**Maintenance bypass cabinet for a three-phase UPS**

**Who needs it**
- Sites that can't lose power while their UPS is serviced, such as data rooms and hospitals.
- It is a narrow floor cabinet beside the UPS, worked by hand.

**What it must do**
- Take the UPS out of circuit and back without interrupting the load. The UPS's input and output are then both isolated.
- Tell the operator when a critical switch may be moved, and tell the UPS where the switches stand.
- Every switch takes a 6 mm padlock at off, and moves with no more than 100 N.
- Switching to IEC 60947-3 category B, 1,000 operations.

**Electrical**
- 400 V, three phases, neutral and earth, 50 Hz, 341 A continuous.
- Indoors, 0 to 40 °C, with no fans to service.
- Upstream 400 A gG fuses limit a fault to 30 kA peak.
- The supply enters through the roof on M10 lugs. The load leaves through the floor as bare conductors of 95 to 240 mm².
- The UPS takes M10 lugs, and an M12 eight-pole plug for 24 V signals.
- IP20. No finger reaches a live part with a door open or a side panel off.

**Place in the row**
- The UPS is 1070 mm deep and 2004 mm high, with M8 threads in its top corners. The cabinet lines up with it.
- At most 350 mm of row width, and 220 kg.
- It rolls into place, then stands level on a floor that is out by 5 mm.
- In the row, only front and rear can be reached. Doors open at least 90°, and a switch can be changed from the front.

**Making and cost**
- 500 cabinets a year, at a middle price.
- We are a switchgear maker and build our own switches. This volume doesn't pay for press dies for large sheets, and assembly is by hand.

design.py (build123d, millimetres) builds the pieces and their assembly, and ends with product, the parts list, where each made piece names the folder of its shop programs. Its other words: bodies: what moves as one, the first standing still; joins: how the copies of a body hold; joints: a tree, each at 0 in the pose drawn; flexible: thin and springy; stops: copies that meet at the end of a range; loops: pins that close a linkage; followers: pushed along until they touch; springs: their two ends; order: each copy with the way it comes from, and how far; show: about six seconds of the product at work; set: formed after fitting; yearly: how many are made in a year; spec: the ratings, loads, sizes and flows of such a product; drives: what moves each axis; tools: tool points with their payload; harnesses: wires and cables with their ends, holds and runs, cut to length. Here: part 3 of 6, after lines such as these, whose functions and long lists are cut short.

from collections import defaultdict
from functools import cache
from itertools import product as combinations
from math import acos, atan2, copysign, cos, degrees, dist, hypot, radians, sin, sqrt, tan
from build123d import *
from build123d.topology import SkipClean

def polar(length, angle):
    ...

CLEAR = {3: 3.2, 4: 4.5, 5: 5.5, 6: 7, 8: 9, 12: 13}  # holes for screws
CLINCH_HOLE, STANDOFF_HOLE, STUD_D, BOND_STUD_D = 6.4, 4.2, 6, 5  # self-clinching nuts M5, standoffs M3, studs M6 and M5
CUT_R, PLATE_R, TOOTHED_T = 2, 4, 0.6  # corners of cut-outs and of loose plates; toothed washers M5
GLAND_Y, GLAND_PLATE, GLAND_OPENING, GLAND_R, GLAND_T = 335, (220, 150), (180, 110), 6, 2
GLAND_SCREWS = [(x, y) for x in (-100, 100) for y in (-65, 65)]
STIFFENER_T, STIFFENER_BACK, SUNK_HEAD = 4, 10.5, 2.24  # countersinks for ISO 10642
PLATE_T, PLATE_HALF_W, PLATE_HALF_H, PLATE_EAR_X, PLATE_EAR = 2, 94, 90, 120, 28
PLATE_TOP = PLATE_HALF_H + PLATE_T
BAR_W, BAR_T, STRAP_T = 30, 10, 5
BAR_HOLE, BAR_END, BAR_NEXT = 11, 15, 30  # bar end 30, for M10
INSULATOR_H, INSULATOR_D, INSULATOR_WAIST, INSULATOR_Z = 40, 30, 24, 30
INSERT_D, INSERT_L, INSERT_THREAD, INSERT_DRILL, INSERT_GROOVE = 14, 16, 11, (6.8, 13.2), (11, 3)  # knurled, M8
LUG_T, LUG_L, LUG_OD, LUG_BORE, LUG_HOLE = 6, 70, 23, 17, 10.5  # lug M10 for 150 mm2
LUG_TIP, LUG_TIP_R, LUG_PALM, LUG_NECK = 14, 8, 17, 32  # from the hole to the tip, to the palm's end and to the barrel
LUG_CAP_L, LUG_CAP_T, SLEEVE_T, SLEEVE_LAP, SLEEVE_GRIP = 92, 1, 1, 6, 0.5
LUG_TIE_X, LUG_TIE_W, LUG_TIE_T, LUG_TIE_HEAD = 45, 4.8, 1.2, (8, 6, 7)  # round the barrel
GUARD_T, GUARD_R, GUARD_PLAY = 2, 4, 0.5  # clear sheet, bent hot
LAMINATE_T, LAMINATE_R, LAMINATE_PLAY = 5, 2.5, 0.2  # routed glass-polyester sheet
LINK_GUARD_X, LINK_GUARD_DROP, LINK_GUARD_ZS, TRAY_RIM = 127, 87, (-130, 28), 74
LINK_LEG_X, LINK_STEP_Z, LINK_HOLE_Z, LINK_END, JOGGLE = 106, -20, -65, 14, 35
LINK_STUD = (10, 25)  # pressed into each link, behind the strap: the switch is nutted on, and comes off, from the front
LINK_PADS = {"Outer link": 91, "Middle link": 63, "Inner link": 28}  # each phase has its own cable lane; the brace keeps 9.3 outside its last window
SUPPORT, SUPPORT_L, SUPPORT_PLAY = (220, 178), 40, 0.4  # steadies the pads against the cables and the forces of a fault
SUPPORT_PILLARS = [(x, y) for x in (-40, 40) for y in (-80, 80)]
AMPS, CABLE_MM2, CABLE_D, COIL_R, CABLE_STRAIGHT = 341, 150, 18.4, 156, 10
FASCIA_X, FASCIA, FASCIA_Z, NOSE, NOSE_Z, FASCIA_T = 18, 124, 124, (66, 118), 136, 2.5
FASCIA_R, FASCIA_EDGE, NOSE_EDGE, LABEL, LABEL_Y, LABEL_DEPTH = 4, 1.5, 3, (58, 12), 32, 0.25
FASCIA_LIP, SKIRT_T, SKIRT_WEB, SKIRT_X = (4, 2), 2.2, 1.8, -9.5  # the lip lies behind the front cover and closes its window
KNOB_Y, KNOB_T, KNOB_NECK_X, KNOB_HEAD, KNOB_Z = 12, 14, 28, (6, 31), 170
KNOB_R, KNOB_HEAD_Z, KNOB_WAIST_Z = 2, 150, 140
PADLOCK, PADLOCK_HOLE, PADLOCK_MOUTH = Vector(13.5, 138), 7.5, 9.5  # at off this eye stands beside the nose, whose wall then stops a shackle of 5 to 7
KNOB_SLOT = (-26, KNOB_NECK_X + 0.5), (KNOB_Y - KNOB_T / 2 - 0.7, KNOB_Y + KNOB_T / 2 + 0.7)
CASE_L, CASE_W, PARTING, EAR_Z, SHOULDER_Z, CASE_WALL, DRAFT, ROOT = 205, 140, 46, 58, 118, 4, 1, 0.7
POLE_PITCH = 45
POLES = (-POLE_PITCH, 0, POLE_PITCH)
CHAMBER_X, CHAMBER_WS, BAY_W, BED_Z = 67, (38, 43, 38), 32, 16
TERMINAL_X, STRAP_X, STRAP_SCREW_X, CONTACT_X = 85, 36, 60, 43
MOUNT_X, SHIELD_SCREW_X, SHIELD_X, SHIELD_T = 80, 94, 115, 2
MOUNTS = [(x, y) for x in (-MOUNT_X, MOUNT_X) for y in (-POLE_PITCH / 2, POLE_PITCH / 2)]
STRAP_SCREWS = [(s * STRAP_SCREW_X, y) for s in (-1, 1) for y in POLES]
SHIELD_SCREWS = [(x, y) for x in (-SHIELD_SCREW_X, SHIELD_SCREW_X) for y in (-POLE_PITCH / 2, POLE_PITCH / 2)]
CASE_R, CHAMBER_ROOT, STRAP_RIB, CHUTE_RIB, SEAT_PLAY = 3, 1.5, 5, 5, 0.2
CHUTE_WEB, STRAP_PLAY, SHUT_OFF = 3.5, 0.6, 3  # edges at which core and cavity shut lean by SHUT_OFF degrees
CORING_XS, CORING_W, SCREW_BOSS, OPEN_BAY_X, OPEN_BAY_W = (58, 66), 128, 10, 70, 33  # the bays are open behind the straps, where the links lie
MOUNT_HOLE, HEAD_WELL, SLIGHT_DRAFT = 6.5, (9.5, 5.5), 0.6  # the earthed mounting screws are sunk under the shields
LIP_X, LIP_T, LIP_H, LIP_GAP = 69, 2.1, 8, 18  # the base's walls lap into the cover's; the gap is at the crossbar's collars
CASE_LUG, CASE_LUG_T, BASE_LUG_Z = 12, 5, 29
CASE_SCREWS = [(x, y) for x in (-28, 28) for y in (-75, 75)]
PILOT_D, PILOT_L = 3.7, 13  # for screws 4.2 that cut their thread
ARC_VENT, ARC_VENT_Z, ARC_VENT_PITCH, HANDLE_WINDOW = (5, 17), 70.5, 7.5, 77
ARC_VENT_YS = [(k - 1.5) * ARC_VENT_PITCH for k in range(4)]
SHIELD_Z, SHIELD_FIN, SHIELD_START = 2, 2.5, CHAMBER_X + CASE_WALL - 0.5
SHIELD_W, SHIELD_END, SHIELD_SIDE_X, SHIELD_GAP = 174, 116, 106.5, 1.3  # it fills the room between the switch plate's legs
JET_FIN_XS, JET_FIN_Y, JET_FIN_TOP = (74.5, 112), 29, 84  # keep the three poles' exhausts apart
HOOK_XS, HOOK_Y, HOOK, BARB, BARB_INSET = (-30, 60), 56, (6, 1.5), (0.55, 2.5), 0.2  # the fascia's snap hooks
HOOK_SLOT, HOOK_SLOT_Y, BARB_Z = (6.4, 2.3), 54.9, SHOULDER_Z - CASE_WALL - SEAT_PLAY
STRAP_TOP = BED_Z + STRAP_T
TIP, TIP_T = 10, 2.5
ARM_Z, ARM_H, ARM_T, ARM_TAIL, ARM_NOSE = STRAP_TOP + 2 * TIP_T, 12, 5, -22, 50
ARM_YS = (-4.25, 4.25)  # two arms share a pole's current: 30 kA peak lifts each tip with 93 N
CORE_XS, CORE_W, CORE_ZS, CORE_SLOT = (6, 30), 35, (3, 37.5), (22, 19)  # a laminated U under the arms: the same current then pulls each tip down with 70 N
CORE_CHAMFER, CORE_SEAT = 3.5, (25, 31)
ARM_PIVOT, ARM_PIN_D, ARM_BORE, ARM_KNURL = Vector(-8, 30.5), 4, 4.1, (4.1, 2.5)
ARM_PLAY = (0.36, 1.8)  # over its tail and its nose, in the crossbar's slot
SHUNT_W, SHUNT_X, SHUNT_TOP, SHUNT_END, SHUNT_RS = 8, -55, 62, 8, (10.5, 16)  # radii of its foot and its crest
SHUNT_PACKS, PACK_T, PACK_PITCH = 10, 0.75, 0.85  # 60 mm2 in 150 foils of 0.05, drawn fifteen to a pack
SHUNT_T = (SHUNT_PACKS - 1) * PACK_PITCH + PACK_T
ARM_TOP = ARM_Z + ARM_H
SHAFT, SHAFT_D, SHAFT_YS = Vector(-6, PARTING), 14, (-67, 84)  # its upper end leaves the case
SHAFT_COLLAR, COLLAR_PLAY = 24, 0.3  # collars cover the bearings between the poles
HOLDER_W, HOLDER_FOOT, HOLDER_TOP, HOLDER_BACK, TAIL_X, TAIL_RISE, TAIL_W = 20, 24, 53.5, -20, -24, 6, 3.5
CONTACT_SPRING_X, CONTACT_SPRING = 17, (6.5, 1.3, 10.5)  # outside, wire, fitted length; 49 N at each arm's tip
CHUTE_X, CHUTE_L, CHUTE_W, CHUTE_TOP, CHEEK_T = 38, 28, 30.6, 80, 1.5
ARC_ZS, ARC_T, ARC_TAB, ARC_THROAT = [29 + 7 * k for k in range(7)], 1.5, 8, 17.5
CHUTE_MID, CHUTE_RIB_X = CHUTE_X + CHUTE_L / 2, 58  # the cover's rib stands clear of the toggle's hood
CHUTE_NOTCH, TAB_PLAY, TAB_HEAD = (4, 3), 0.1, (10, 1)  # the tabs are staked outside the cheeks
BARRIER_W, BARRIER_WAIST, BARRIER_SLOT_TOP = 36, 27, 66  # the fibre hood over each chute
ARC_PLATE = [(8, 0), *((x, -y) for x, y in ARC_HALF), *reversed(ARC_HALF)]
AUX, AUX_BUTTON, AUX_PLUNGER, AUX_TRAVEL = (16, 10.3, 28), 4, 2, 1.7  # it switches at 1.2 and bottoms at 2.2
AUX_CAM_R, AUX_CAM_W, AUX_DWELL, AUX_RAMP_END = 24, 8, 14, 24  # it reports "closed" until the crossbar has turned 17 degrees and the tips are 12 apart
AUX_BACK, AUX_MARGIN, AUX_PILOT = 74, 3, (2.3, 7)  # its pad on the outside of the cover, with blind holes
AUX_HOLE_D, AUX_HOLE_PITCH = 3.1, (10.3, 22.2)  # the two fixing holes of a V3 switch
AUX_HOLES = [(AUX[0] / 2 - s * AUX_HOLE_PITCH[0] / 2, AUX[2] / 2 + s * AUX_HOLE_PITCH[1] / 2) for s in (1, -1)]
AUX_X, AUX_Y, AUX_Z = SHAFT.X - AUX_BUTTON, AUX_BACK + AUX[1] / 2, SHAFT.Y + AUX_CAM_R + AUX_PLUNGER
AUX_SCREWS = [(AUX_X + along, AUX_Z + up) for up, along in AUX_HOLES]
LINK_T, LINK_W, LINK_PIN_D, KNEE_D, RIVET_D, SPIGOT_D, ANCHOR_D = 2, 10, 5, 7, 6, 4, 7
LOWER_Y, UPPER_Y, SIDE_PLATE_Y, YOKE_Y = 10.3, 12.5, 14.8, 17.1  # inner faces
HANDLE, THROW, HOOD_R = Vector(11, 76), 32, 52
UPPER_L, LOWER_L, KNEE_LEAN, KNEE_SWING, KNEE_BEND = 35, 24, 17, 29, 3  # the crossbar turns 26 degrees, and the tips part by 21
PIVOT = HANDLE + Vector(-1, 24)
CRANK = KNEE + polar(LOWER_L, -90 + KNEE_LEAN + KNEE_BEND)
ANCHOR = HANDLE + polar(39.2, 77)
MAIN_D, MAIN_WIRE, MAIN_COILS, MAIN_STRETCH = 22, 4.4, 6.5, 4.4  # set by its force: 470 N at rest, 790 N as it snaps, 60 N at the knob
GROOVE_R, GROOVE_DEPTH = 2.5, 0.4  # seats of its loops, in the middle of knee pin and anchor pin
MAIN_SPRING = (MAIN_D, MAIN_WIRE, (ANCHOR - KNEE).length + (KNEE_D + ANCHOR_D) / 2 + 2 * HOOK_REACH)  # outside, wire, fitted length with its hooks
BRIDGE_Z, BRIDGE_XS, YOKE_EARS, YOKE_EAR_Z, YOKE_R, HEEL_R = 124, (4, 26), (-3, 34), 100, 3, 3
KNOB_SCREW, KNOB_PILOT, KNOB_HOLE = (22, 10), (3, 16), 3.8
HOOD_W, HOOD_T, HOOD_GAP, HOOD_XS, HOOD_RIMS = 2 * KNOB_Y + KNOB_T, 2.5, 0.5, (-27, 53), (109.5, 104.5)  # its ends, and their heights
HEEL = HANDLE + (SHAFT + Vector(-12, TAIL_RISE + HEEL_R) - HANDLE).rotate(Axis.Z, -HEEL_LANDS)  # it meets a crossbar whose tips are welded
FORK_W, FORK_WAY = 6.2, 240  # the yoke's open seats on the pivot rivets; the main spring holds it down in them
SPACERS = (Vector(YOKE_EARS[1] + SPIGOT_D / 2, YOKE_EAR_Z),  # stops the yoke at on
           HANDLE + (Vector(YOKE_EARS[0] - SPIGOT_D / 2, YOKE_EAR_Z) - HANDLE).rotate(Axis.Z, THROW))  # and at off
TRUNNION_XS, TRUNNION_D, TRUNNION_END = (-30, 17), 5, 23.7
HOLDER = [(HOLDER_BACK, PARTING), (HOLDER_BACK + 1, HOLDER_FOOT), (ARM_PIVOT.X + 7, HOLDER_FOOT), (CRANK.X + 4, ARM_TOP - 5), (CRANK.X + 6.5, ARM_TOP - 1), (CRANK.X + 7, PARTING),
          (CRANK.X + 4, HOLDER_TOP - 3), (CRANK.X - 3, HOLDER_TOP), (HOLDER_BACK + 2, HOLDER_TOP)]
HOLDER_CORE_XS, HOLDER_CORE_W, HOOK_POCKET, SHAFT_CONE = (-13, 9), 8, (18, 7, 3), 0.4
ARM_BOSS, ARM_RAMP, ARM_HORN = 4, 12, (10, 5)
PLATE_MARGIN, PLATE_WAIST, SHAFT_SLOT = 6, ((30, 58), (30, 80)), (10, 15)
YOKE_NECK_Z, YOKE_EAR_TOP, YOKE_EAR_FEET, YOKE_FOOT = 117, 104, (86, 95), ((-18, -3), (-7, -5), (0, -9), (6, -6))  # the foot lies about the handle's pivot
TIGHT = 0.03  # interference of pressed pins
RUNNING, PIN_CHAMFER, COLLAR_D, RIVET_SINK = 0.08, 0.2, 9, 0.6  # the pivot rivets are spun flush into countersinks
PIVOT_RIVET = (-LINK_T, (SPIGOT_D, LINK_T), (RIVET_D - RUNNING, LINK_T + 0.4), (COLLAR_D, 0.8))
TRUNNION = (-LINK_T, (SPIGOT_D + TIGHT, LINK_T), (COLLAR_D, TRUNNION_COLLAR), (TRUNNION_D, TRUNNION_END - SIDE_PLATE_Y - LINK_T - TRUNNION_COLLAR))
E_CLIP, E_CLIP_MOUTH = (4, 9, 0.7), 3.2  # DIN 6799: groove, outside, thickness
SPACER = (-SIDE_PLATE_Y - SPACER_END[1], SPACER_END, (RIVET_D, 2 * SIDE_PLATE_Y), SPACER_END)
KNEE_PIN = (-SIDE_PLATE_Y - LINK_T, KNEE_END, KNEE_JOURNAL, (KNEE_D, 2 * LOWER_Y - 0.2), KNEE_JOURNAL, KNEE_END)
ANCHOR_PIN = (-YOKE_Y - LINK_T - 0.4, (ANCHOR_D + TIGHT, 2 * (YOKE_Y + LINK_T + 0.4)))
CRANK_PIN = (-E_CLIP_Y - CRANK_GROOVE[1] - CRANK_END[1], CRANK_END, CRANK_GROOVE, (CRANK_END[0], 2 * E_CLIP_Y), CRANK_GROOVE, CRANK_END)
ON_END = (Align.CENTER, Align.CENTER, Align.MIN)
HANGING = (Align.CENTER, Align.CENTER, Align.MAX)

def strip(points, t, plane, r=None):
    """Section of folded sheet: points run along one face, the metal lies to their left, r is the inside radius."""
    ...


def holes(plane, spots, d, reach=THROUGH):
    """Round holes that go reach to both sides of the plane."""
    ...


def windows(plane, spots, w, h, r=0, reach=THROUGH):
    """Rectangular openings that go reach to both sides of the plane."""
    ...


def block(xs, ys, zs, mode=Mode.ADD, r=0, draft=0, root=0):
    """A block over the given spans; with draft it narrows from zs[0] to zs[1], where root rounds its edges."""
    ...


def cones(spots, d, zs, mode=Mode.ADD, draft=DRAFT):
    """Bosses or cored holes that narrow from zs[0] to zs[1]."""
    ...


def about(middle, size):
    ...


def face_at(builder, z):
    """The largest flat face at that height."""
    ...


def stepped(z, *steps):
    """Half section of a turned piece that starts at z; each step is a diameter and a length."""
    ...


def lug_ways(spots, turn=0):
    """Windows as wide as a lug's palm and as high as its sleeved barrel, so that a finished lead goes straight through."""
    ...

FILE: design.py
@cache
def make_link_support():
    """Each slot ends in a cross slot, so that the cutter's radius clears the link's corners."""
    slots = [(s * x, s * y) for s in (-1, 1) for x, y in zip(LINK_PADS.values(), POLES)]
    wide, long = STRAP_T + SUPPORT_PLAY, BAR_W + SUPPORT_PLAY
    with BuildPart() as support:
        with BuildSketch():
            RectangleRounded(*SUPPORT, GUARD_R)
            with Locations(*slots):
                Rectangle(wide, long, mode=Mode.SUBTRACT)
                with GridLocations(0, long - 2 * LAMINATE_R, 1, 2):
                    SlotCenterToCenter(wide, 2 * LAMINATE_R, mode=Mode.SUBTRACT)
            with Locations(*SUPPORT_PILLARS):
                Circle(CLEAR[5] / 2, mode=Mode.SUBTRACT)
        extrude(amount=LAMINATE_T)
    return support.part


def lug_brace(doubled):
    """Every pad has a lug on its inner face; at a doubled end there is one on the outer face too."""
    aside, pads = (STRAP_T + LUG_OD) / 2, list(zip(LINK_PADS.values(), POLES))
    with BuildPart() as brace:
        block(about(0, 2 * (LINK_GUARD_X - LAMINATE_PLAY)), about(0, 2 * (PLATE_TOP - LAMINATE_PLAY)), (0, LAMINATE_T), r=GUARD_R)
        lug_ways([(s * (x - aside), s * y) for s in (-1, 1) for x, y in pads] + [(x + aside, y) for x, y in pads if doubled], turn=90)
        holes(Plane.XY, SUPPORT_PILLARS, CLEAR[5])
    return brace.part


@cache
def make_lug_brace():
    return lug_brace(doubled=True)


@cache
def make_bypass_brace():
    return lug_brace(doubled=False)


def link_face(pad_x):
    """Corners of a link's outer face, from its lug pad to the switch terminal; a small step is a joggle."""
    leg, pad, top, step = LINK_LEG_X + STRAP_T, pad_x + STRAP_T / 2, BED_Z, LINK_STEP_Z - STRAP_T
    slope = (leg - pad) / tan(radians(JOGGLE)) / 2 if leg - pad < 4 * STRAP_T else 0
    return [(pad, LINK_HOLE_Z - BAR_END), (pad, step - slope), (leg, step + slope), (leg, top), (TERMINAL_X - LINK_END, top)]


def phase_link(pad_x):
    """Leads from the back of a switch terminal round the edge of the plate to a lug pad behind it."""
    with BuildPart() as link:
        extrude(strip(link_face(pad_x), STRAP_T, Plane.XZ), BAR_W / 2, both=True)
        holes(Plane.XY.offset(BED_Z), [(TERMINAL_X, 0)], LINK_STUD[0], STRAP_T)
        holes(Plane.YZ, [(0, LINK_HOLE_Z)], BAR_HOLE)
    return link.part


@cache
def make_outer_link():
    return phase_link(LINK_PADS["Outer link"])


@cache
def make_middle_link():
    return phase_link(LINK_PADS["Middle link"])


@cache
def make_inner_link():
    return phase_link(LINK_PADS["Inner link"])


@cache
def make_lug():
    """Its palm lies on z = 0; the crimped conductor fills the barrel and leaves along x."""
    with BuildPart() as lug:
        block((-LUG_TIP, LUG_PALM), about(0, BAR_W), (0, LUG_T))
        fillet(lug.edges().filter_by(Axis.Z).group_by(Axis.X)[0], LUG_TIP_R)
        with BuildSketch(Plane.YZ.offset(LUG_PALM)):
            Rectangle(BAR_W, LUG_T, align=(Align.CENTER, Align.MIN))
        with BuildSketch(Plane.YZ.offset(LUG_NECK)):
            with BuildLine():  # a quarter of the barrel for each side of the palm
                for start in range(45, 360, 90):
                    CenterArc((0, LUG_OD / 2), LUG_OD / 2, start, 90)
            with SkipClean():
                make_face()
        loft()
        extrude(lug.faces().sort_by(Axis.X)[-1], LUG_L - LUG_NECK)
        holes(Plane.YZ.offset(LUG_L), [(0, LUG_OD / 2)], LUG_BORE, 1)
        holes(Plane.XY, [(0, 0)], LUG_HOLE)
    return lug.part


@cache
def make_lug_sleeve():
    """Shrunk over the crimped barrel and down to the cable."""
    barrel, cable = (LUG_OD - SLEEVE_GRIP) / 2, (CABLE_D + SLEEVE_T) / 2
    with BuildPart() as sleeve:
        wall = strip([(LUG_NECK + SLEEVE_T, barrel), (LUG_L + SLEEVE_T, barrel), (LUG_L + SLEEVE_LAP, cable)], SLEEVE_T, Plane.XY.offset(LUG_OD / 2))
        revolve(wall, Axis((0, 0, LUG_OD / 2), (1, 0, 0)))
    return sleeve.part


@cache
def make_lug_cap():
    """Covers the lug at a UPS lead's free end until the installer pulls it off."""
    with BuildPart() as cap:
        for wall, mode in ((LUG_CAP_T, Mode.ADD), (0, Mode.SUBTRACT)):
            with BuildSketch(Plane.YZ.offset(-LUG_TIP - wall)) as section:
                with Locations((0, LUG_OD / 2)):
                    Rectangle(BAR_W + 2 * wall, LUG_OD + 2 * wall)
                fillet(section.vertices().group_by(Axis.Y)[-1], LUG_OD / 2 + wall)
            extrude(amount=LUG_CAP_L + wall, mode=mode)
    return cap.part


@cache
def make_lug_tie():
    """Drawn tight round a capped lug and the web between two slots of the stay bar."""
    half = BAR_W / 2 + LUG_CAP_T
    with BuildPart() as strap:
        with BuildSketch(Plane.YZ.offset(LUG_TIE_X)) as held:
            with Locations((-PLATE_T / 2, LUG_OD / 2)):
                Rectangle(2 * half + PLATE_T, LUG_OD + 2 * LUG_CAP_T)
            fillet(held.vertices().sort_by_distance((half, LUG_OD))[0], LUG_OD / 2 + LUG_CAP_T)
            inside = held.face()
            offset(amount=LUG_TIE_T)
            add(inside, mode=Mode.SUBTRACT)
        extrude(amount=LUG_TIE_W / 2, both=True)
        block(about(LUG_TIE_X, LUG_TIE_HEAD[0]), (half, half + LUG_TIE_HEAD[1]), (0, LUG_TIE_HEAD[2]), r=1)
    return strap.part


# ================================================================ switch: mouldings
def saddles():
    """Half bearings in the parting face, for the crossbar and the mechanism's trunnions."""
    holes(Plane.XZ.offset(-SHAFT_YS[1]), [SHAFT], SHAFT_D + SEAT_PLAY, SHAFT_YS[1] - SHAFT_YS[0] + SEAT_PLAY)
    holes(Plane.XZ, [(x, PARTING) for x in TRUNNION_XS], TRUNNION_D, TRUNNION_END + SEAT_PLAY)


def lips(mode, play=0):
    """Lap the joint on both sides of the outer chambers: lips on the base, rebates in the cover."""
    near, far = about(SHAFT.X, LIP_GAP - 2 * play)
    for y, s, xs in combinations(POLES[::2], (-1, 1), ((-LIP_X - play, near), (far, LIP_X + play))):
        wall = y + s * CHAMBER_WS[0] / 2
        block(xs, (wall - s * 5 * play, wall + s * (LIP_T + play)), (PARTING, PARTING + LIP_H + play), mode, draft=DRAFT)


def case_half(z, lug_z, draft=DRAFT):
    """The outside of base or cover, from the parting face to z, with lugs for the case screws."""
    block(about(0, CASE_L), about(0, CASE_W), (PARTING, z), r=CASE_R, draft=draft)
    for x, y in CASE_SCREWS:
        block(about(x, CASE_LUG), (copysign(CASE_W / 2 - CASE_WALL, y), y + copysign(CASE_LUG / 2, y)), (PARTING, lug_z), r=CASE_R, draft=DRAFT)


def chamber(xs, y, wide, z, root=CHAMBER_ROOT):
    """A length of one pole's room, from the parting face to z."""
    block(xs, about(y, wide), (PARTING, z), Mode.SUBTRACT, r=CASE_R, draft=DRAFT, root=root)


@cache
def make_switch_base():
    underside, webs = BED_Z - CASE_WALL, [-CORING_W / 2, *(side for y in POLES for side in about(y, SCREW_BOSS)), CORING_W / 2]
    near, far = about(CONTACT_X, STRAP_RIB)
    with BuildPart() as base:
        case_half(0, BASE_LUG_Z, SHUT_OFF)
        for y, wide in zip(POLES, CHAMBER_WS):
            chamber((-CHAMBER_X, CHAMBER_X), y, wide, BED_Z)
            chamber((-near, near), y, wide, CASE_WALL)  # the wells leave a rib and a bed under each strap
            block(about(sum(CORE_XS) / 2, CORE_SEAT[0]), about(y, CORE_SEAT[1]), (CASE_WALL, CORE_ZS[0]), Mode.SUBTRACT, r=ROOT, draft=DRAFT)
            for s in (-1, 1):
                chamber((s * far, s * (STRAP_SCREW_X - STRAP_RIB)), y, wide, CASE_WALL)
                block((s * STRAP_SCREW_X, s * SHIELD_X), about(y, BAY_W), (PARTING, BED_Z), Mode.SUBTRACT, draft=DRAFT)
                block((s * OPEN_BAY_X, s * SHIELD_X), about(y, OPEN_BAY_W), (0, BED_Z), Mode.SUBTRACT, draft=DRAFT)
        for s, ys in combinations((-1, 1), zip(webs[::2], webs[1::2])):  # the beds are cored out from behind, between the straps' screws
            block([s * x for x in CORING_XS], ys, (0, underside), Mode.SUBTRACT, r=CUT_R, draft=DRAFT, root=CHAMBER_ROOT)
        for spots, z in ((STRAP_SCREWS, BED_Z), (SHIELD_SCREWS + CASE_SCREWS, PARTING)):
            cones(spots, PILOT_D, (z, z - PILOT_L), Mode.SUBTRACT, draft=SLIGHT_DRAFT)
        cones(MOUNTS, MOUNT_HOLE, (PARTING, 0), Mode.SUBTRACT, draft=SLIGHT_DRAFT)
        saddles()
        lips(Mode.ADD)
    return base.part


def cover_outside():
    """The cover steps down at both ends to ears, which lie between the terminal bays."""
    end = CHAMBER_X + CASE_WALL
    case_half(SHOULDER_Z, PARTING + CASE_LUG_T)
    for s in (-1, 1):
        block((s * (end - 1), s * SHIELD_X), about(0, CASE_L), (SHOULDER_Z, EAR_Z), Mode.SUBTRACT, draft=DRAFT)
        for y in POLES:
            block((s * end, s * SHIELD_X), about(y, BAY_W), (EAR_Z, PARTING), Mode.SUBTRACT, draft=DRAFT)
    cones(MOUNTS, HEAD_WELL[0], (EAR_Z, EAR_Z - HEAD_WELL[1]), Mode.SUBTRACT)

@cache
def make_switch_cover():
    roof, pegs, pad = SHOULDER_Z - CASE_WALL, CHUTE_TOP - CHUTE_NOTCH[1], Plane.XZ.offset(-AUX_BACK)
    with BuildPart() as cover:
        cover_outside()
        with BuildSketch(pad), Locations((AUX_X + AUX[2] / 2, AUX_Z + AUX[0] / 2)):
            RectangleRounded(AUX[2] + 2 * AUX_MARGIN, AUX[0] + 2 * AUX_MARGIN, CASE_R)
        extrude(amount=AUX_PILOT[1], taper=-DRAFT)
        holes(pad, AUX_SCREWS, *AUX_PILOT)
        for y, wide in zip(POLES, CHAMBER_WS):
            chamber((-CHAMBER_X, CHAMBER_X), y, wide, CHUTE_TOP + CHEEK_T, root=0)
            for s in (-1, 1):
                chamber((CHUTE_RIB_X + s * CHUTE_WEB / 2, s * CHAMBER_X), y, wide, roof)
            block(about(CHUTE_RIB_X, CHUTE_RIB), about(y, wide + 1), (roof, pegs), draft=DRAFT)  # holds the arc chute and its barrier down
            block(about(CHUTE_RIB_X, 2 * CHUTE_RIB), about(y, BARRIER_WAIST + 1), (pegs, CHUTE_TOP + CHEEK_T), Mode.SUBTRACT, draft=DRAFT)
            for s in (-1, 1):
                block((s * CHAMBER_X, s * (CHAMBER_X + CASE_WALL)), about(y, BAY_W - 2 * SEAT_PLAY), (PARTING, STRAP_TOP + STRAP_PLAY), draft=DRAFT)  # shuts the chamber over the strap
        windows(Plane.YZ.offset(CHAMBER_X), [(y + dy, ARC_VENT_Z) for y in POLES for dy in ARC_VENT_YS], *ARC_VENT, r=1, reach=CASE_WALL + 1)
        chamber(about(HANDLE.X, HANDLE_WINDOW), 0, CHAMBER_WS[1], SHOULDER_Z, root=0)
        for x, s in combinations(HOOK_XS, (-1, 1)):
            block(about(x, HOOK_SLOT[0]), about(s * HOOK_SLOT_Y, HOOK_SLOT[1]), (roof, SHOULDER_Z), Mode.SUBTRACT, draft=DRAFT)
        for y in (-HOOK_SLOT_Y, HOOK_SLOT_Y):  # the ribs make way for the hooks
            block(about(CHUTE_RIB_X, 2 * HOOK[0]), about(y, HOOK[0]), (pegs, roof), Mode.SUBTRACT, draft=DRAFT)
        for spots, screw in ((MOUNTS, 5), (SHIELD_SCREWS + CASE_SCREWS, 4)):
            cones(spots, CLEAR[screw] + 2 * SEAT_PLAY, (PARTING, EAR_Z), Mode.SUBTRACT)
        saddles()
        lips(Mode.SUBTRACT, SEAT_PLAY)
    return cover.part


@cache
def make_fascia():
    (slot_xs, slot_ys), (lip, lip_t) = KNOB_SLOT, FASCIA_LIP
    inside, ceiling = FASCIA_Z - FASCIA_T, NOSE_Z - FASCIA_T
    barb = (-HOOK[1] + ROOT / 2, 0), (-HOOK[1] + ROOT / 2, BARB[1]), (-BARB_INSET, BARB[1]), (BARB[0], BARB[0]), (BARB[0], 0)
    with BuildPart() as fascia:
        block(about(FASCIA_X, FASCIA + 2 * lip), about(0, FASCIA + 2 * lip), (SHOULDER_Z, SHOULDER_Z + lip_t), r=FASCIA_R + lip, draft=DRAFT)
        block(about(FASCIA_X, FASCIA), about(0, FASCIA), (SHOULDER_Z, FASCIA_Z), r=FASCIA_R, draft=DRAFT, root=FASCIA_EDGE)
        block(about(FASCIA_X, NOSE[0]), about(0, NOSE[1]), (inside, NOSE_Z), r=FASCIA_R, draft=DRAFT, root=NOSE_EDGE)
        for z in (SHOULDER_Z + lip_t, FASCIA_Z):
            fillet(face_at(fascia, z).inner_wires().edges(), ROOT)
        for (long, wide), zs in (((FASCIA, FASCIA), (SHOULDER_Z, inside)), (NOSE, (inside, ceiling))):
            block(about(FASCIA_X, long - 2 * FASCIA_T), about(0, wide - 2 * FASCIA_T), zs, Mode.SUBTRACT, r=FASCIA_R - FASCIA_T, draft=DRAFT, root=ROOT)
        block((SKIRT_X, slot_xs[1] + SKIRT_T), (slot_ys[0] - SKIRT_T, slot_ys[1] + SKIRT_T), (ceiling, FASCIA_Z), r=ROOT, draft=DRAFT)  # skirt down to the hood
        fillet(face_at(fascia, ceiling).inner_wires().edges(), ROOT)
        block((FASCIA_X - (NOSE[0] - FASCIA_T) / 2, 0), (slot_ys[0] - SKIRT_WEB, slot_ys[1] + SKIRT_WEB), (ceiling, FASCIA_Z), draft=DRAFT)  # webs join it to the nose's wall
        for x, s in combinations(HOOK_XS, (-1, 1)):
            block(about(x, HOOK[0]), about(s * (HOOK_Y - HOOK[1] / 2), HOOK[1]), (inside, BARB_Z - BARB[1]), draft=DRAFT)
        fillet(face_at(fascia, inside).inner_wires().sort_by(SortBy.LENGTH)[:-1].edges().filter_by(Axis.X), ROOT)
        holes(Plane.XZ, [HANDLE], 2 * (HOOD_R + HOOD_GAP), slot_ys[1] + FASCIA_T)
        block(slot_xs, slot_ys, (NOSE_Z, SHOULDER_Z), Mode.SUBTRACT, r=ROOT, draft=DRAFT)
        block(about(FASCIA_X, LABEL[0]), about(LABEL_Y, LABEL[1]), (NOSE_Z, NOSE_Z - LABEL_DEPTH), Mode.SUBTRACT, r=FASCIA_EDGE, draft=60)
        for x, s in combinations(HOOK_XS, (-1, 1)):  # each barb is moulded, and released, through a notch in the rim
            with BuildSketch(Plane.YZ.offset(x)):
                Polygon(*((s * (HOOK_Y + dy), BARB_Z - dz) for dy, dz in barb[::s]), align=None)
            extrude(amount=HOOK[0] / 2 - BARB_INSET, both=True)
            windows(Plane.XZ.offset(-s * FASCIA / 2), [(x, SHOULDER_Z)], HOOK[0], 2 * (inside - SHOULDER_Z), reach=lip)
    return fascia.part


def shield_outside():
    block((SHIELD_START, SHIELD_END), about(0, SHIELD_W), (SHIELD_Z, EAR_Z + SHIELD_T), r=CASE_R, draft=DRAFT, root=FASCIA_EDGE)


@cache
def make_terminal_shield():
    inside, wall = (SHIELD_Z, EAR_Z), SHIELD_END - SHIELD_T
    with BuildPart() as shield:
        shield_outside()
        block((CASE_L / 2 - SHIELD_T, wall), about(0, SHIELD_W - 2 * SHIELD_T), inside, Mode.SUBTRACT, draft=DRAFT)
        for y in (*about(0, POLE_PITCH), *about(0, 3 * POLE_PITCH)):  # fins between and beside the links
            block((CASE_L / 2 - 2 * SHIELD_T, wall + ROOT), about(y, SHIELD_FIN), inside[::-1], draft=SLIGHT_DRAFT)
        corners = shield.edges().filter_by_position(Axis.X, CASE_L / 2 + SHIELD_T, wall).filter_by_position(Axis.Y, *about(0, SHIELD_W - 1.5 * SHIELD_T))
        fillet(corners.filter_by_position(Axis.Z, SHIELD_Z + SHIELD_T, EAR_Z + ROOT), ROOT)
        block((0, CASE_L / 2 + SHIELD_GAP), about(0, CASE_L), inside, Mode.SUBTRACT, draft=DRAFT, root=0.5)
        for s in (-1, 1):
            block((0, SHIELD_SIDE_X), (s * (CASE_W + CASE_LUG) / 2, s * SHIELD_W), inside, Mode.SUBTRACT, draft=SHUT_OFF)
        for y in (-JET_FIN_Y, JET_FIN_Y):
            block(JET_FIN_XS, about(y, SHIELD_T), (EAR_Z + SHIELD_T, JET_FIN_TOP), draft=SLIGHT_DRAFT)
        fillet(face_at(shield, EAR_Z + SHIELD_T).inner_wires().edges().filter_by(Axis.X), ROOT)
        holes(Plane.XY, SHIELD_SCREWS[2:], CLEAR[4])
    return shield.part


@cache
def make_toggle():
    """The knob, on a hood that keeps the slot shut. The mould parts in the knob's middle; a slide forms the underside."""
    (left, right), seat = KNOB_HEAD, BRIDGE_Z - LINK_T
    drawn = [(abs(y - KNOB_Y) * tan(radians(SLIGHT_DRAFT)), y) for y in (-HOOD_W / 2, KNOB_Y, HOOD_W / 2)]
    with BuildPart() as toggle:
        with BuildSketch(Plane.XY.offset(HANDLE.Y)), Locations((HANDLE.X, 0)):
            Polygon((0, -HOOD_W / 2), *((HOOD_R - inset, y) for inset, y in drawn), (0, HOOD_W / 2), align=None)
        revolve(axis=Axis((HANDLE.X, 0, HANDLE.Y), (0, 1, 0)))
        with BuildSketch():
            Polygon(*((HOOD_XS[1] - inset, y) for inset, y in drawn), *((HOOD_XS[0] + inset, y) for inset, y in reversed(drawn)), align=None)
        extrude(amount=KNOB_Z, mode=Mode.INTERSECT)
        with BuildSketch(Plane.XZ.offset(-KNOB_Y)) as knob:
            Polygon((left, seat), (KNOB_NECK_X, seat), (KNOB_NECK_X, KNOB_WAIST_Z), (right, KNOB_HEAD_Z), (right, KNOB_Z), (left, KNOB_Z), align=None)
            fillet(knob.vertices().group_by(Axis.Y)[-1], KNOB_R)
        extrude(amount=KNOB_T / 2, both=True, taper=DRAFT)
        with BuildSketch(Plane.XZ):
            with Locations(HANDLE):
                Circle(HOOD_R - HOOD_T)
            for s, rim in zip((-1, 1), HOOD_RIMS):
                with Locations((HANDLE.X + s * HOOD_R, rim)):
                    Rectangle(2 * HOOD_R, 2 * HOOD_R, align=(Align.CENTER, Align.MAX))
            with Locations((sum(BRIDGE_XS) / 2, seat)):  # a saddle for the yoke
                Rectangle(BRIDGE_XS[1] - BRIDGE_XS[0] + 5, 3 * LINK_T, align=(Align.CENTER, Align.MIN), mode=Mode.SUBTRACT)
                Rectangle(BRIDGE_XS[1] - BRIDGE_XS[0], 2 * LINK_T)
        extrude(amount=HOOD_W, both=True, mode=Mode.SUBTRACT)
        holes(Plane.XY.offset(BRIDGE_Z), [KNOB_SCREW], *KNOB_PILOT)
        with Locations(*[Plane((PADLOCK.X, KNOB_Y, PADLOCK.Y), (1, 0, 0), (0, s, 0)) for s in (-1, 1)]):  # flared for the shackle's bow
            Cone(PADLOCK_HOLE / 2, PADLOCK_MOUTH / 2, KNOB_T / 2, align=ON_END, mode=Mode.SUBTRACT)
    return toggle.part


def lug_on_crossbar(outline, y, wide, widest=PARTING):
    """An outline, as a face or its corners (x, z), whose two sides draw in above and below the level where it is widest."""
    reach, half = SHOULDER_Z - PARTING, wide / 2
    drawn = half - reach * tan(radians(DRAFT))
    with BuildPart(mode=Mode.PRIVATE) as lug:
        with BuildSketch(Plane.XZ.offset(-y)):
            add(outline) if isinstance(outline, Face) else Polygon(*outline, align=None)
        extrude(amount=wide, both=True)
        with BuildSketch(Plane.YZ), Locations((y, widest)):
            Polygon((half, 0), (drawn, reach), (-drawn, reach), (-half, 0), (-drawn, -reach), (drawn, -reach), align=None)
        extrude(amount=CHAMBER_X, both=True, mode=Mode.INTERSECT)
    return lug.part


def aux_cam():
    """Its dwell keeps the auxiliary switch pressed until the contacts are well apart."""
    low, start, end = AUX_CAM_R - AUX_TRAVEL - SEAT_PLAY, 96, 90 - AUX_DWELL
    with BuildSketch(mode=Mode.PRIVATE) as cam:
        with BuildLine():
            dwell = CenterArc(SHAFT, AUX_CAM_R, end, start - end)
            Polyline(dwell @ 1, SHAFT - Vector(SHAFT_D / 2 + 2, 0), SHAFT + Vector(SHAFT_D / 2 + 4, 0), SHAFT + polar(low, 90 - AUX_RAMP_END), dwell @ 0)
        make_face()
    return cam.face()


def moulded_crossbar():
    """Carries the six arms. Each one's tail leaves the slot's roof when the tips meet, which gives the wipe."""
    (low, high), collar = SHAFT_YS, CHAMBER_WS[0] / 2 - COLLAR_PLAY
    slot = [(ARM_TAIL, HOLDER_FOOT), (ARM_NOSE, HOLDER_FOOT), (ARM_NOSE, ARM_TOP + ARM_PLAY[1]), (ARM_TAIL, ARM_TOP + ARM_PLAY[0])]
    tail = [(SHAFT.X, PARTING + TAIL_RISE), (TAIL_X, PARTING + TAIL_RISE), (TAIL_X - 0.3, PARTING), (SHAFT.X, PARTING - TAIL_RISE)]
    with BuildPart() as crossbar:
        for y in POLES:
            add(lug_on_crossbar(HOLDER, y, HOLDER_W))
            for dy in ARM_YS:
                add(lug_on_crossbar(slot, y + dy, ARM_T + 0.8, HOLDER_FOOT), mode=Mode.SUBTRACT)
        with BuildSketch(Plane.XY.offset(PARTING)), Locations((SHAFT.X, 0)):  # the ends and the collars' faces are blunt cones
            Polygon((0, low), (SHAFT_D / 2, low + SHAFT_CONE), (SHAFT_D / 2, high - SHAFT_CONE), (0, high), align=None)
            for y, s in combinations(POLES[::2], (-1, 1)):
                ring = (0, HOLDER_W / 2 - 1), (SHAFT_COLLAR / 2, HOLDER_W / 2 - 1), (SHAFT_COLLAR / 2, collar - SHAFT_CONE), (0, collar)
                Polygon(*((r, y + s * dy) for r, dy in ring[::s]), align=None)
        revolve(axis=Axis((SHAFT.X, 0, PARTING), (0, 1, 0)))
        for y in POLES:
            block(HOLDER_CORE_XS, about(y, HOLDER_CORE_W), (HOLDER_TOP, PARTING), Mode.SUBTRACT, r=CUT_R, draft=DRAFT)
        block((0, HOOK_POCKET[0]), about(0, HOOK_POCKET[1]), (HOLDER_TOP, HOLDER_TOP - HOOK_POCKET[2]), Mode.SUBTRACT, r=CUT_R, draft=DRAFT)  # clears the main spring's hook
        for s in (-1, 1):  # tails for the yoke's heels
            add(lug_on_crossbar(tail, s * (YOKE_Y + TAIL_W / 2), TAIL_W))
        add(lug_on_crossbar(aux_cam(), AUX_Y, AUX_CAM_W))
        seats = [(CONTACT_SPRING_X, y + dy) for y in POLES for dy in ARM_YS]
        cones(seats, CONTACT_SPRING[0] + 0.8, (HOLDER_FOOT, ARM_TOP + CONTACT_SPRING[2]), Mode.SUBTRACT, draft=SLIGHT_DRAFT)
    return crossbar.part


@cache
def make_crossbar():
    with BuildPart() as crossbar:
        add(moulded_crossbar())
        holes(Plane.XZ, [ARM_PIVOT], ARM_PIN_D)
        holes(Plane.XZ, [CRANK], LINK_PIN_D)
    return crossbar.part


# ================================================================ switch: current path and arc chute
@cache
def make_strap():
    with BuildPart() as strap:
        block((STRAP_X, TERMINAL_X + BAR_END), about(0, BAR_W), (0, STRAP_T))
        holes(Plane.XY, [(TERMINAL_X, 0)], BAR_HOLE)
        holes(Plane.XY, [(STRAP_SCREW_X, 0)], CLEAR[4])
    return strap.part


@cache
def make_contact_tip():
    with BuildPart() as tip:
        Box(TIP, ARM_T, TIP_T, align=ON_END)
        chamfer(tip.edges().group_by(Axis.Z)[-1], 0.5)
    return tip.part


@cache
def make_contact_arm():
    belly = ARM_Z - ARM_BOSS
    with BuildPart() as arm:
        with BuildSketch(Plane.XZ):
            Polygon((ARM_TAIL, ARM_Z), (ARM_PIVOT.X - ARM_BOSS, belly), (ARM_PIVOT.X + ARM_BOSS, belly), (ARM_PIVOT.X + ARM_RAMP, ARM_Z), (ARM_NOSE, ARM_Z),
                    (ARM_NOSE, ARM_Z + ARM_HORN[1]), (ARM_NOSE - ARM_HORN[0], ARM_TOP), (ARM_TAIL, ARM_TOP), align=None)
            with Locations(ARM_PIVOT):
                Circle(ARM_BORE / 2, mode=Mode.SUBTRACT)
        extrude(amount=ARM_T / 2, both=True)
    return arm.part


@cache
def make_shunt_end():
    """At both ends the foils are press-welded solid."""
    with BuildPart() as end:
        block((-SHUNT_END, 0), about(0, SHUNT_W), (0, SHUNT_T))
    return end.part


@cache
def make_shunt_foils():
    """Carry half a pole's current from a moving arm to the load strap, and flex as a very soft leaf."""
    middle, (foot_r, crest_r) = ((SHUNT_X + ARM_TAIL) / 2, (STRAP_TOP + SHUNT_TOP) / 2), SHUNT_RS
    foot_x = -STRAP_X - SHUNT_END
    with BuildPart() as shunt:
        with BuildSketch(Plane.XZ):
            for k, (t, mode) in combinations(range(SHUNT_PACKS), ((0, Mode.ADD), (PACK_T, Mode.SUBTRACT))):
                inset = k * PACK_PITCH + t
                with BuildSketch(mode=mode) as loop, Locations(middle):
                    Rectangle(ARM_TAIL - SHUNT_X - 2 * inset, SHUNT_TOP - STRAP_TOP - 2 * inset)
                    fillet(loop.vertices().group_by(Axis.Y)[0], foot_r - inset)
                    fillet(loop.vertices().group_by(Axis.Y)[-1], crest_r - inset)
        extrude(amount=SHUNT_W / 2, both=True)
        block((foot_x, ARM_TAIL), about(0, SHUNT_W), (STRAP_TOP, ARM_TOP), Mode.SUBTRACT)
        block((foot_x - PACK_T, foot_x), about(0, SHUNT_W), (STRAP_TOP, STRAP_TOP + SHUNT_T))
        block((ARM_TAIL - SHUNT_T, ARM_TAIL), about(0, SHUNT_W), (ARM_TOP, ARM_TOP + PACK_T))
    return shunt.part


@cache
def make_pole_core():
    """A fault's current draws the arms into its slot, against the force that would lift their tips."""
    (low, top), (wide, floor) = CORE_ZS, CORE_SLOT
    with BuildPart() as core:
        with BuildSketch(Plane.YZ.offset(CORE_XS[0])) as sheet:
            with Locations((0, low)):
                Rectangle(CORE_W, top - low, align=(Align.CENTER, Align.MIN))
            chamfer(sheet.vertices().group_by(Axis.Y)[0], CORE_CHAMFER)
            with Locations((0, floor)):
                RectangleRounded(wide, top, CUT_R, align=(Align.CENTER, Align.MIN), mode=Mode.SUBTRACT)
        extrude(amount=CORE_XS[1] - CORE_XS[0])
    return core.part


def stamped_arc_plate():
    """Its throat draws the arc in."""
    with BuildPart() as plate:
        with BuildSketch() as outline:
            Polygon(*ARC_PLATE, align=None)
            fillet(outline.vertices(), ARC_T / 2)
        extrude(amount=ARC_T)
    return plate.part


@cache
def make_arc_plate():
    cheek = CHUTE_W / 2 + CHEEK_T
    with BuildPart() as plate:
        add(stamped_arc_plate())
        block(about(0, CHUTE_L), (-cheek, cheek), (0, ARC_T), Mode.INTERSECT)
        for s in (-1, 1):
            block(about(0, TAB_HEAD[0]), (s * cheek, s * (cheek + TAB_HEAD[1])), (0, ARC_T))
    return plate.part


@cache
def make_chute_cheek():
    with BuildPart() as cheek:
        with BuildSketch(Plane.XZ) as outline:
            with Locations((0, (BED_Z + CHUTE_TOP) / 2)):
                Rectangle(CHUTE_L, CHUTE_TOP - BED_Z)
            chamfer(outline.vertices(), CHEEK_T)
            with Locations(*[(0, z + ARC_T / 2) for z in ARC_ZS]):
                Rectangle(ARC_TAB, ARC_T, mode=Mode.SUBTRACT)
            with Locations((CHUTE_RIB_X - CHUTE_MID, CHUTE_TOP)):
                Rectangle(CHUTE_NOTCH[0], 2 * CHUTE_NOTCH[1], mode=Mode.SUBTRACT)
        extrude(amount=CHEEK_T / 2, both=True)
    return cheek.part


@cache
def make_arc_barrier():
    """Roofs the chute and screens it from the mechanism, so that the arc's gas leaves by the vents and not by the handle."""
    with BuildPart() as barrier:
        extrude(strip([(CHUTE_X, ARC_ZS[0]), (CHUTE_X, CHUTE_TOP), (CHUTE_X + CHUTE_L, CHUTE_TOP)], CHEEK_T, Plane.XZ), BARRIER_W / 2, both=True)
        chamfer(barrier.edges().filter_by(Axis.Z).group_by(Axis.X)[-1], CUT_R)
        windows(Plane.YZ, [(0, ARC_ZS[0])], ARC_THROAT, 2 * (BARRIER_SLOT_TOP - ARC_ZS[0]), r=CUT_R)
        windows(Plane.XY, [(CHUTE_RIB_X, y) for y in about(0, BARRIER_W)], CHUTE_NOTCH[0] + SEAT_PLAY, BARRIER_W - BARRIER_WAIST)
    return barrier.part


@cache
def make_aux_switch():
    with BuildPart() as body:
        block((0, AUX[0]), about(0, AUX[1]), (0, AUX[2]))
        holes(Plane.YZ, [(0, AUX_BUTTON)], 3.1, 4)
        holes(Plane.XZ, AUX_HOLES, AUX_HOLE_D)
    return body.part


@cache
def make_aux_plunger():
    with BuildPart() as plunger:
        Cylinder(1.5, AUX_PLUNGER + 4, align=ON_END)
        fillet(plunger.edges().sort_by(Axis.Z)[0], 1)
    return plunger.part


# ================================================================ switch: mechanism
@cache
def make_side_plate():
    (back, front), (on, off) = TRUNNION_XS, SPACERS
    left, right, foot = back - PLATE_MARGIN, front + PLATE_MARGIN, PARTING - PLATE_MARGIN
    play = degrees((SEAT_PLAY - TIGHT) / 2 / UPPER_L)
    with BuildPart() as plate:
        with BuildSketch(Plane.XZ) as outline:
            Polygon((left, foot), (right, foot), (right, PARTING + PLATE_MARGIN), *PLATE_WAIST, on + Vector(5, -5), on + Vector(5, 4),
                    PIVOT + Vector(-4, 7), off + Vector(-4, 4), (left, PARTING + 8), align=None)
            fillet(outline.vertices(), CUT_R)
            with Locations((SHAFT.X, PARTING - SHAFT_SLOT[0] / 2)):
                SlotCenterToCenter(*SHAFT_SLOT, rotation=90, mode=Mode.SUBTRACT)
            with BuildLine(mode=Mode.PRIVATE):
                sweep_of_knee = CenterArc(PIVOT, UPPER_L, -90 + KNEE_LEAN - KNEE_SWING + play, KNEE_SWING - 2 * play)
            SlotArc(sweep_of_knee, LINK_PIN_D + SEAT_PLAY, mode=Mode.SUBTRACT)  # its ends stop the knee
            with Locations(PIVOT, HANDLE, on, off, (back, PARTING), (front, PARTING)):
                Circle(SPIGOT_D / 2, mode=Mode.SUBTRACT)
        extrude(amount=LINK_T / 2, both=True)
        mouths = plate.edges().filter_by(lambda edge: edge.is_closed and PIVOT.X - TIGHT < edge.arc_center.X < HANDLE.X + TIGHT)
        chamfer(mouths, RIVET_SINK)
    return plate.part


def toggle_link(length):
    with BuildPart() as link:
        with BuildSketch(Plane.XZ):
            with Locations((length / 2, 0)):
                SlotCenterToCenter(length, LINK_W)
            Circle(RIVET_D / 2, mode=Mode.SUBTRACT)
            with Locations((length, 0)):
                Circle(LINK_PIN_D / 2, mode=Mode.SUBTRACT)
        extrude(amount=LINK_T / 2, both=True)
    return link.part


@cache
def make_upper_link():
    return toggle_link(UPPER_L)


@cache
def make_lower_link():
    return toggle_link(LOWER_L)


@cache
def make_yoke():
    """The handle's steel fork. Its heels meet the crossbar's tails, so that it can't reach off over welded contacts."""
    half, (left, right), (off, on), low = YOKE_Y + LINK_T, BRIDGE_XS, YOKE_EARS, HANDLE.Y - 20
    with BuildPart() as yoke:
        extrude(strip([(half, low), (half, BRIDGE_Z), (-half, BRIDGE_Z), (-half, low)], LINK_T, Plane.YZ, r=YOKE_R), CHAMBER_X, both=True)
        with BuildSketch(Plane.XZ):
            Polygon((right, BRIDGE_Z), (left, BRIDGE_Z), (left, YOKE_NECK_Z), (off, YOKE_EAR_TOP), (off, YOKE_EAR_FEET[0]),
                    HEEL + polar(HEEL_R - 0.2, 130), HEEL + polar(HEEL_R - 0.2, -60), *(HANDLE + Vector(point) for point in YOKE_FOOT),
                    (on, YOKE_EAR_FEET[1]), (on, YOKE_EAR_TOP), (right, YOKE_NECK_Z), align=None)
            with Locations(HEEL):
                Circle(HEEL_R)
        extrude(amount=half, both=True, mode=Mode.INTERSECT)
        with BuildSketch(Plane.XZ), Locations(HANDLE + polar(2 * FORK_W - RIVET_D / 2, FORK_WAY)):
            SlotOverall(4 * FORK_W, FORK_W, rotation=FORK_WAY)
        extrude(amount=half, both=True, mode=Mode.SUBTRACT)
        holes(Plane.XZ, [ANCHOR], ANCHOR_D)
        holes(Plane.XY, [KNOB_SCREW], KNOB_HOLE)
    return yoke.part


def turned_pin(z, *steps):
    with BuildPart() as pin:
        revolve(stepped(z, *steps), Axis.Z)
        ends = pin.edges().filter_by(GeomType.CIRCLE).sort_by(Axis.Z)
        chamfer([ends[0], ends[-1]], PIN_CHAMFER)
    return pin.part


@cache
def make_pivot_rivet():
    with BuildPart() as rivet:
        add(turned_pin(*PIVOT_RIVET))
        cones([(0, 0)], SPIGOT_D + 2 * RIVET_SINK, (-LINK_T, RIVET_SINK - LINK_T), draft=45)
    return rivet.part


@cache
def make_trunnion():
    return turned_pin(*TRUNNION)


@cache
def make_spacer():
    return turned_pin(*SPACER)


def spring_pin(z, *steps):
    """A round groove keeps the main spring's loop in the middle."""
    with BuildPart() as pin:
        add(turned_pin(z, *steps))
        Torus(max(steps)[0] / 2 - GROOVE_DEPTH + GROOVE_R, GROOVE_R, mode=Mode.SUBTRACT)
    return pin.part


@cache
def make_knee_pin():
    return spring_pin(*KNEE_PIN)


@cache
def make_anchor_pin():
    return spring_pin(*ANCHOR_PIN)


@cache
def make_crank_pin():
    return turned_pin(*CRANK_PIN)


@cache
def make_main_spring():
    """A half loop at each end: the lower goes round the knee pin, the upper round the anchor pin in the yoke."""
    outside, wire, length = MAIN_SPRING
    mean = outside - wire
    with BuildPart() as spring:
        with BuildSketch(Plane.XY.offset(length / 2)):
            Circle(outside / 2)
            Circle(outside / 2 - wire, mode=Mode.SUBTRACT)
        extrude(amount=((MAIN_COILS + 1) * wire + MAIN_STRETCH) / 2, both=True)
        with Locations((0, 0, mean / 2), (0, 0, length - mean / 2)):
            Torus(mean / 2, wire / 2, rotation=(90, 0, 0))
        Box(2 * outside, 2 * outside, length, align=ON_END, mode=Mode.INTERSECT)
    return spring.part


@cache
def make_contact_spring():
    outside, wire, length = CONTACT_SPRING
    with BuildPart() as spring:
        Cylinder(outside / 2, length, align=ON_END)
        Hole(outside / 2 - wire)
    return spring.part


# ================================================================ standard fasteners
PAN_HEADS = {2.9: (5.5, 2.4), 3: (5.6, 2.4), 3.5: (6.7, 2.9), 4: (8, 3.1), 4.2: (8, 3.5), 5: (9.5, 3.7)}
HEXAGONS = {5: (8, 3.5, 4.7), 6: (10, 4, 5.2), 8: (13, 5.3, 6.8), 10: (16, 6.4, 8.4), 12: (19, 7.5, 10), 16: (19, 0, 5)}  # flats, head, nut
WELD_NUT_M8, NYLON_COLLAR = (14, 6.5), (7.5, 6.4, 1.5)


@cache
def make_pan_screw(d, length):
    across, high = PAN_HEADS[d]
    with BuildPart() as screw:
        revolve(stepped(-length, (d, length), (across, high)), Axis.Z)
        fillet(screw.edges().sort_by(Axis.Z)[-1], 0.55 * high)
        with BuildSketch(Plane.XY.offset(high)):
            Rectangle(0.9 * d, 0.2 * d)
            Rectangle(0.2 * d, 0.9 * d)
        extrude(amount=-high / 2, mode=Mode.SUBTRACT)
    return screw.part


@cache
def make_cap_screw(d, length):
    with BuildPart() as screw:
        revolve(stepped(-length, (d, length), (1.7 * d, d)), Axis.Z)
        with BuildSketch(Plane.XY.offset(d)):
            RegularPolygon(0.4 * d, 6, major_radius=False)
        extrude(amount=-0.55 * d, mode=Mode.SUBTRACT)
    return screw.part


@cache
def make_sunk_screw(d, length):
    with BuildPart() as screw:
        Cylinder(d / 2, length, align=HANGING)
        Cone(d / 2, SUNK_HEAD * d / 2, (SUNK_HEAD - 1) * d / 2, align=HANGING)
        with BuildSketch():
            RegularPolygon(0.31 * d, 6, major_radius=False)
        extrude(amount=-0.4 * d, mode=Mode.SUBTRACT)
    return screw.part


@cache
def make_set_screw(d, length):
    with BuildPart() as screw:
        Cylinder(d / 2, length, align=HANGING)
        chamfer(screw.edges().sort_by(Axis.Z)[0], 0.6)
        with BuildSketch():
            RegularPolygon(d / 4, 6, major_radius=False)
        extrude(amount=-0.4 * d, mode=Mode.SUBTRACT)
    return screw.part


@cache
def make_bolt(d, length):
    with BuildPart() as bolt:
        with BuildSketch():
            RegularPolygon(HEXAGONS[d][0] / 2, 6, major_radius=False)
        extrude(amount=HEXAGONS[d][1])
        Cylinder(d / 2, length, align=HANGING)
    return bolt.part


@cache
def make_nut(d, size=None):
    flats, *_, high = size or HEXAGONS[d]
    with BuildPart() as nut:
        with BuildSketch():
            RegularPolygon(flats / 2, 6, major_radius=False)
            Circle(d / 2, mode=Mode.SUBTRACT)
        extrude(amount=high)
    return nut.part


@cache
def make_lock_nut(d):
    below, above, high = NYLON_COLLAR
    with BuildPart() as nut:
        add(make_nut(d))
        with Locations((0, 0, HEXAGONS[d][2])):
            Cone(below / 2, above / 2, high, align=ON_END)
        Hole(d / 2)
    return nut.part


@cache
def make_flange_nut():
    with BuildPart() as nut:
        with BuildSketch():
            RegularPolygon(HEXAGONS[6][0] / 2, 6, major_radius=False)
        extrude(amount=6)
        Cylinder(14.2 / 2, 1.1, align=ON_END)
        Hole(STUD_D / 2)
    return nut.part


@cache
def make_ring(bore, outside, high):
    with BuildPart() as ring:
        Cylinder(outside / 2, high, align=ON_END)
        Hole(bore / 2)
    return ring.part


@cache
def make_rod(d, length):
    with BuildPart() as rod:
        Cylinder(d / 2, length, align=ON_END)
        chamfer(rod.edges().sort_by(Axis.Z)[-1], 0.4)
    return rod.part


@cache
def make_arm_pin():
    """The knurl goes in last, and bites into the crossbar."""
    return turned_pin(0, ARM_KNURL, (ARM_PIN_D, HOLDER_W - ARM_KNURL[1]))


@cache
def make_e_clip():
    with BuildPart() as clip:
        add(make_ring(*E_CLIP))
        block((0, E_CLIP[1]), about(0, E_CLIP_MOUTH), (0, E_CLIP[2]), Mode.SUBTRACT)
    return clip.part


@cache
def make_clinch_nut():
    with BuildPart() as nut:
        revolve(stepped(-0.9, (6.4, 0.9), (8.7, 2)), Axis.Z)
        Hole(2.5)
    return nut.part


# ================================================================ where the copies stand, and how they hold and move
places, bodies = defaultdict(list), defaultdict(list, frame=[])
joins, joints, stops, loops, followers, springs = [], [], [], [], [], []
harnesses, loom_ends, bonding_studs = [], {}, {}  # the studs by the copy that carries them
HERE, HALF_TURN, FLIP = Location(), Rot(0, 0, 180), Rot(180, 0, 0)
FORWARD, BACKWARD, RIGHTWARD, LEFTWARD = Rot(90, 0, 0), Rot(-90, 0, 0), Rot(0, 90, 0), Rot(0, -90, 0)  # where a piece's z points

BOTH = (HERE, HALF_TURN)
FLAT_ON = Rot(0, 0, 30)  # a nut that turns a flat to its ring terminal's barrel
INSERTS = (Pos(0, 0, INSERT_L) * FLIP, Pos(0, 0, INSULATOR_H - INSERT_L))
UP, DOWN, FRONT, REAR, LEFT, RIGHT = (0, 0, 1), (0, 0, -1), (0, -1, 0), (0, 1, 0), (-1, 0, 0), (1, 0, 0)


def spot(place, *point):
    return [round(v, 3) for v in (place * Pos(*point or (0, 0, 0))).position]


def way(place, direction):
    return spot(Rot(*place.orientation), *direction)


def fit(piece, place, body="frame"):
    """Adds a copy and gives its name."""
    places[piece].append(place)
    bodies[body].append(f"{piece}-{len(places[piece])}")
    return bodies[body][-1]


def join(copies, other, how):
    joins.extend([copy, other, how] for copy in copies)
    return copies


def joint(name, kind, on, place, axis, **more):
    joints.append({"name": name, "type": kind, "on": on, "moves": name, "at": spot(place), "axis": way(place, axis), **more})


def stop(name, at, *between):
    stops.append({"joint": name, "at": at, "between": list(between)})


def put(copies, side, travel, place=HERE):
    return {"put": copies, "from": way(place, side), "travel": travel}


def lead_in(copies, *moves, place=HERE):
    return {"put": copies, "path": [way(place, move) for move in moves]}


def group(name, first, *steps):
    return {"group": name, "steps": [{"put": [first]}, *steps]}


def gland_nuts(sheet, z):
    return put(join([fit("Clinch nut", Pos(x, GLAND_Y + y, z) * FLIP) for x, y in GLAND_SCREWS], sheet, "press"), DOWN, 50)


def earthing_screws(piece, seats, travel):
    """Their toothed washers cut through the paint, and so earth the cover that they hold."""
    return [put([fit("Toothed washer", seat) for seat in seats], UP, travel, seats[0]), put([fit(piece, seat * Pos(0, 0, TOOTHED_T)) for seat in seats], UP, travel, seats[0])]
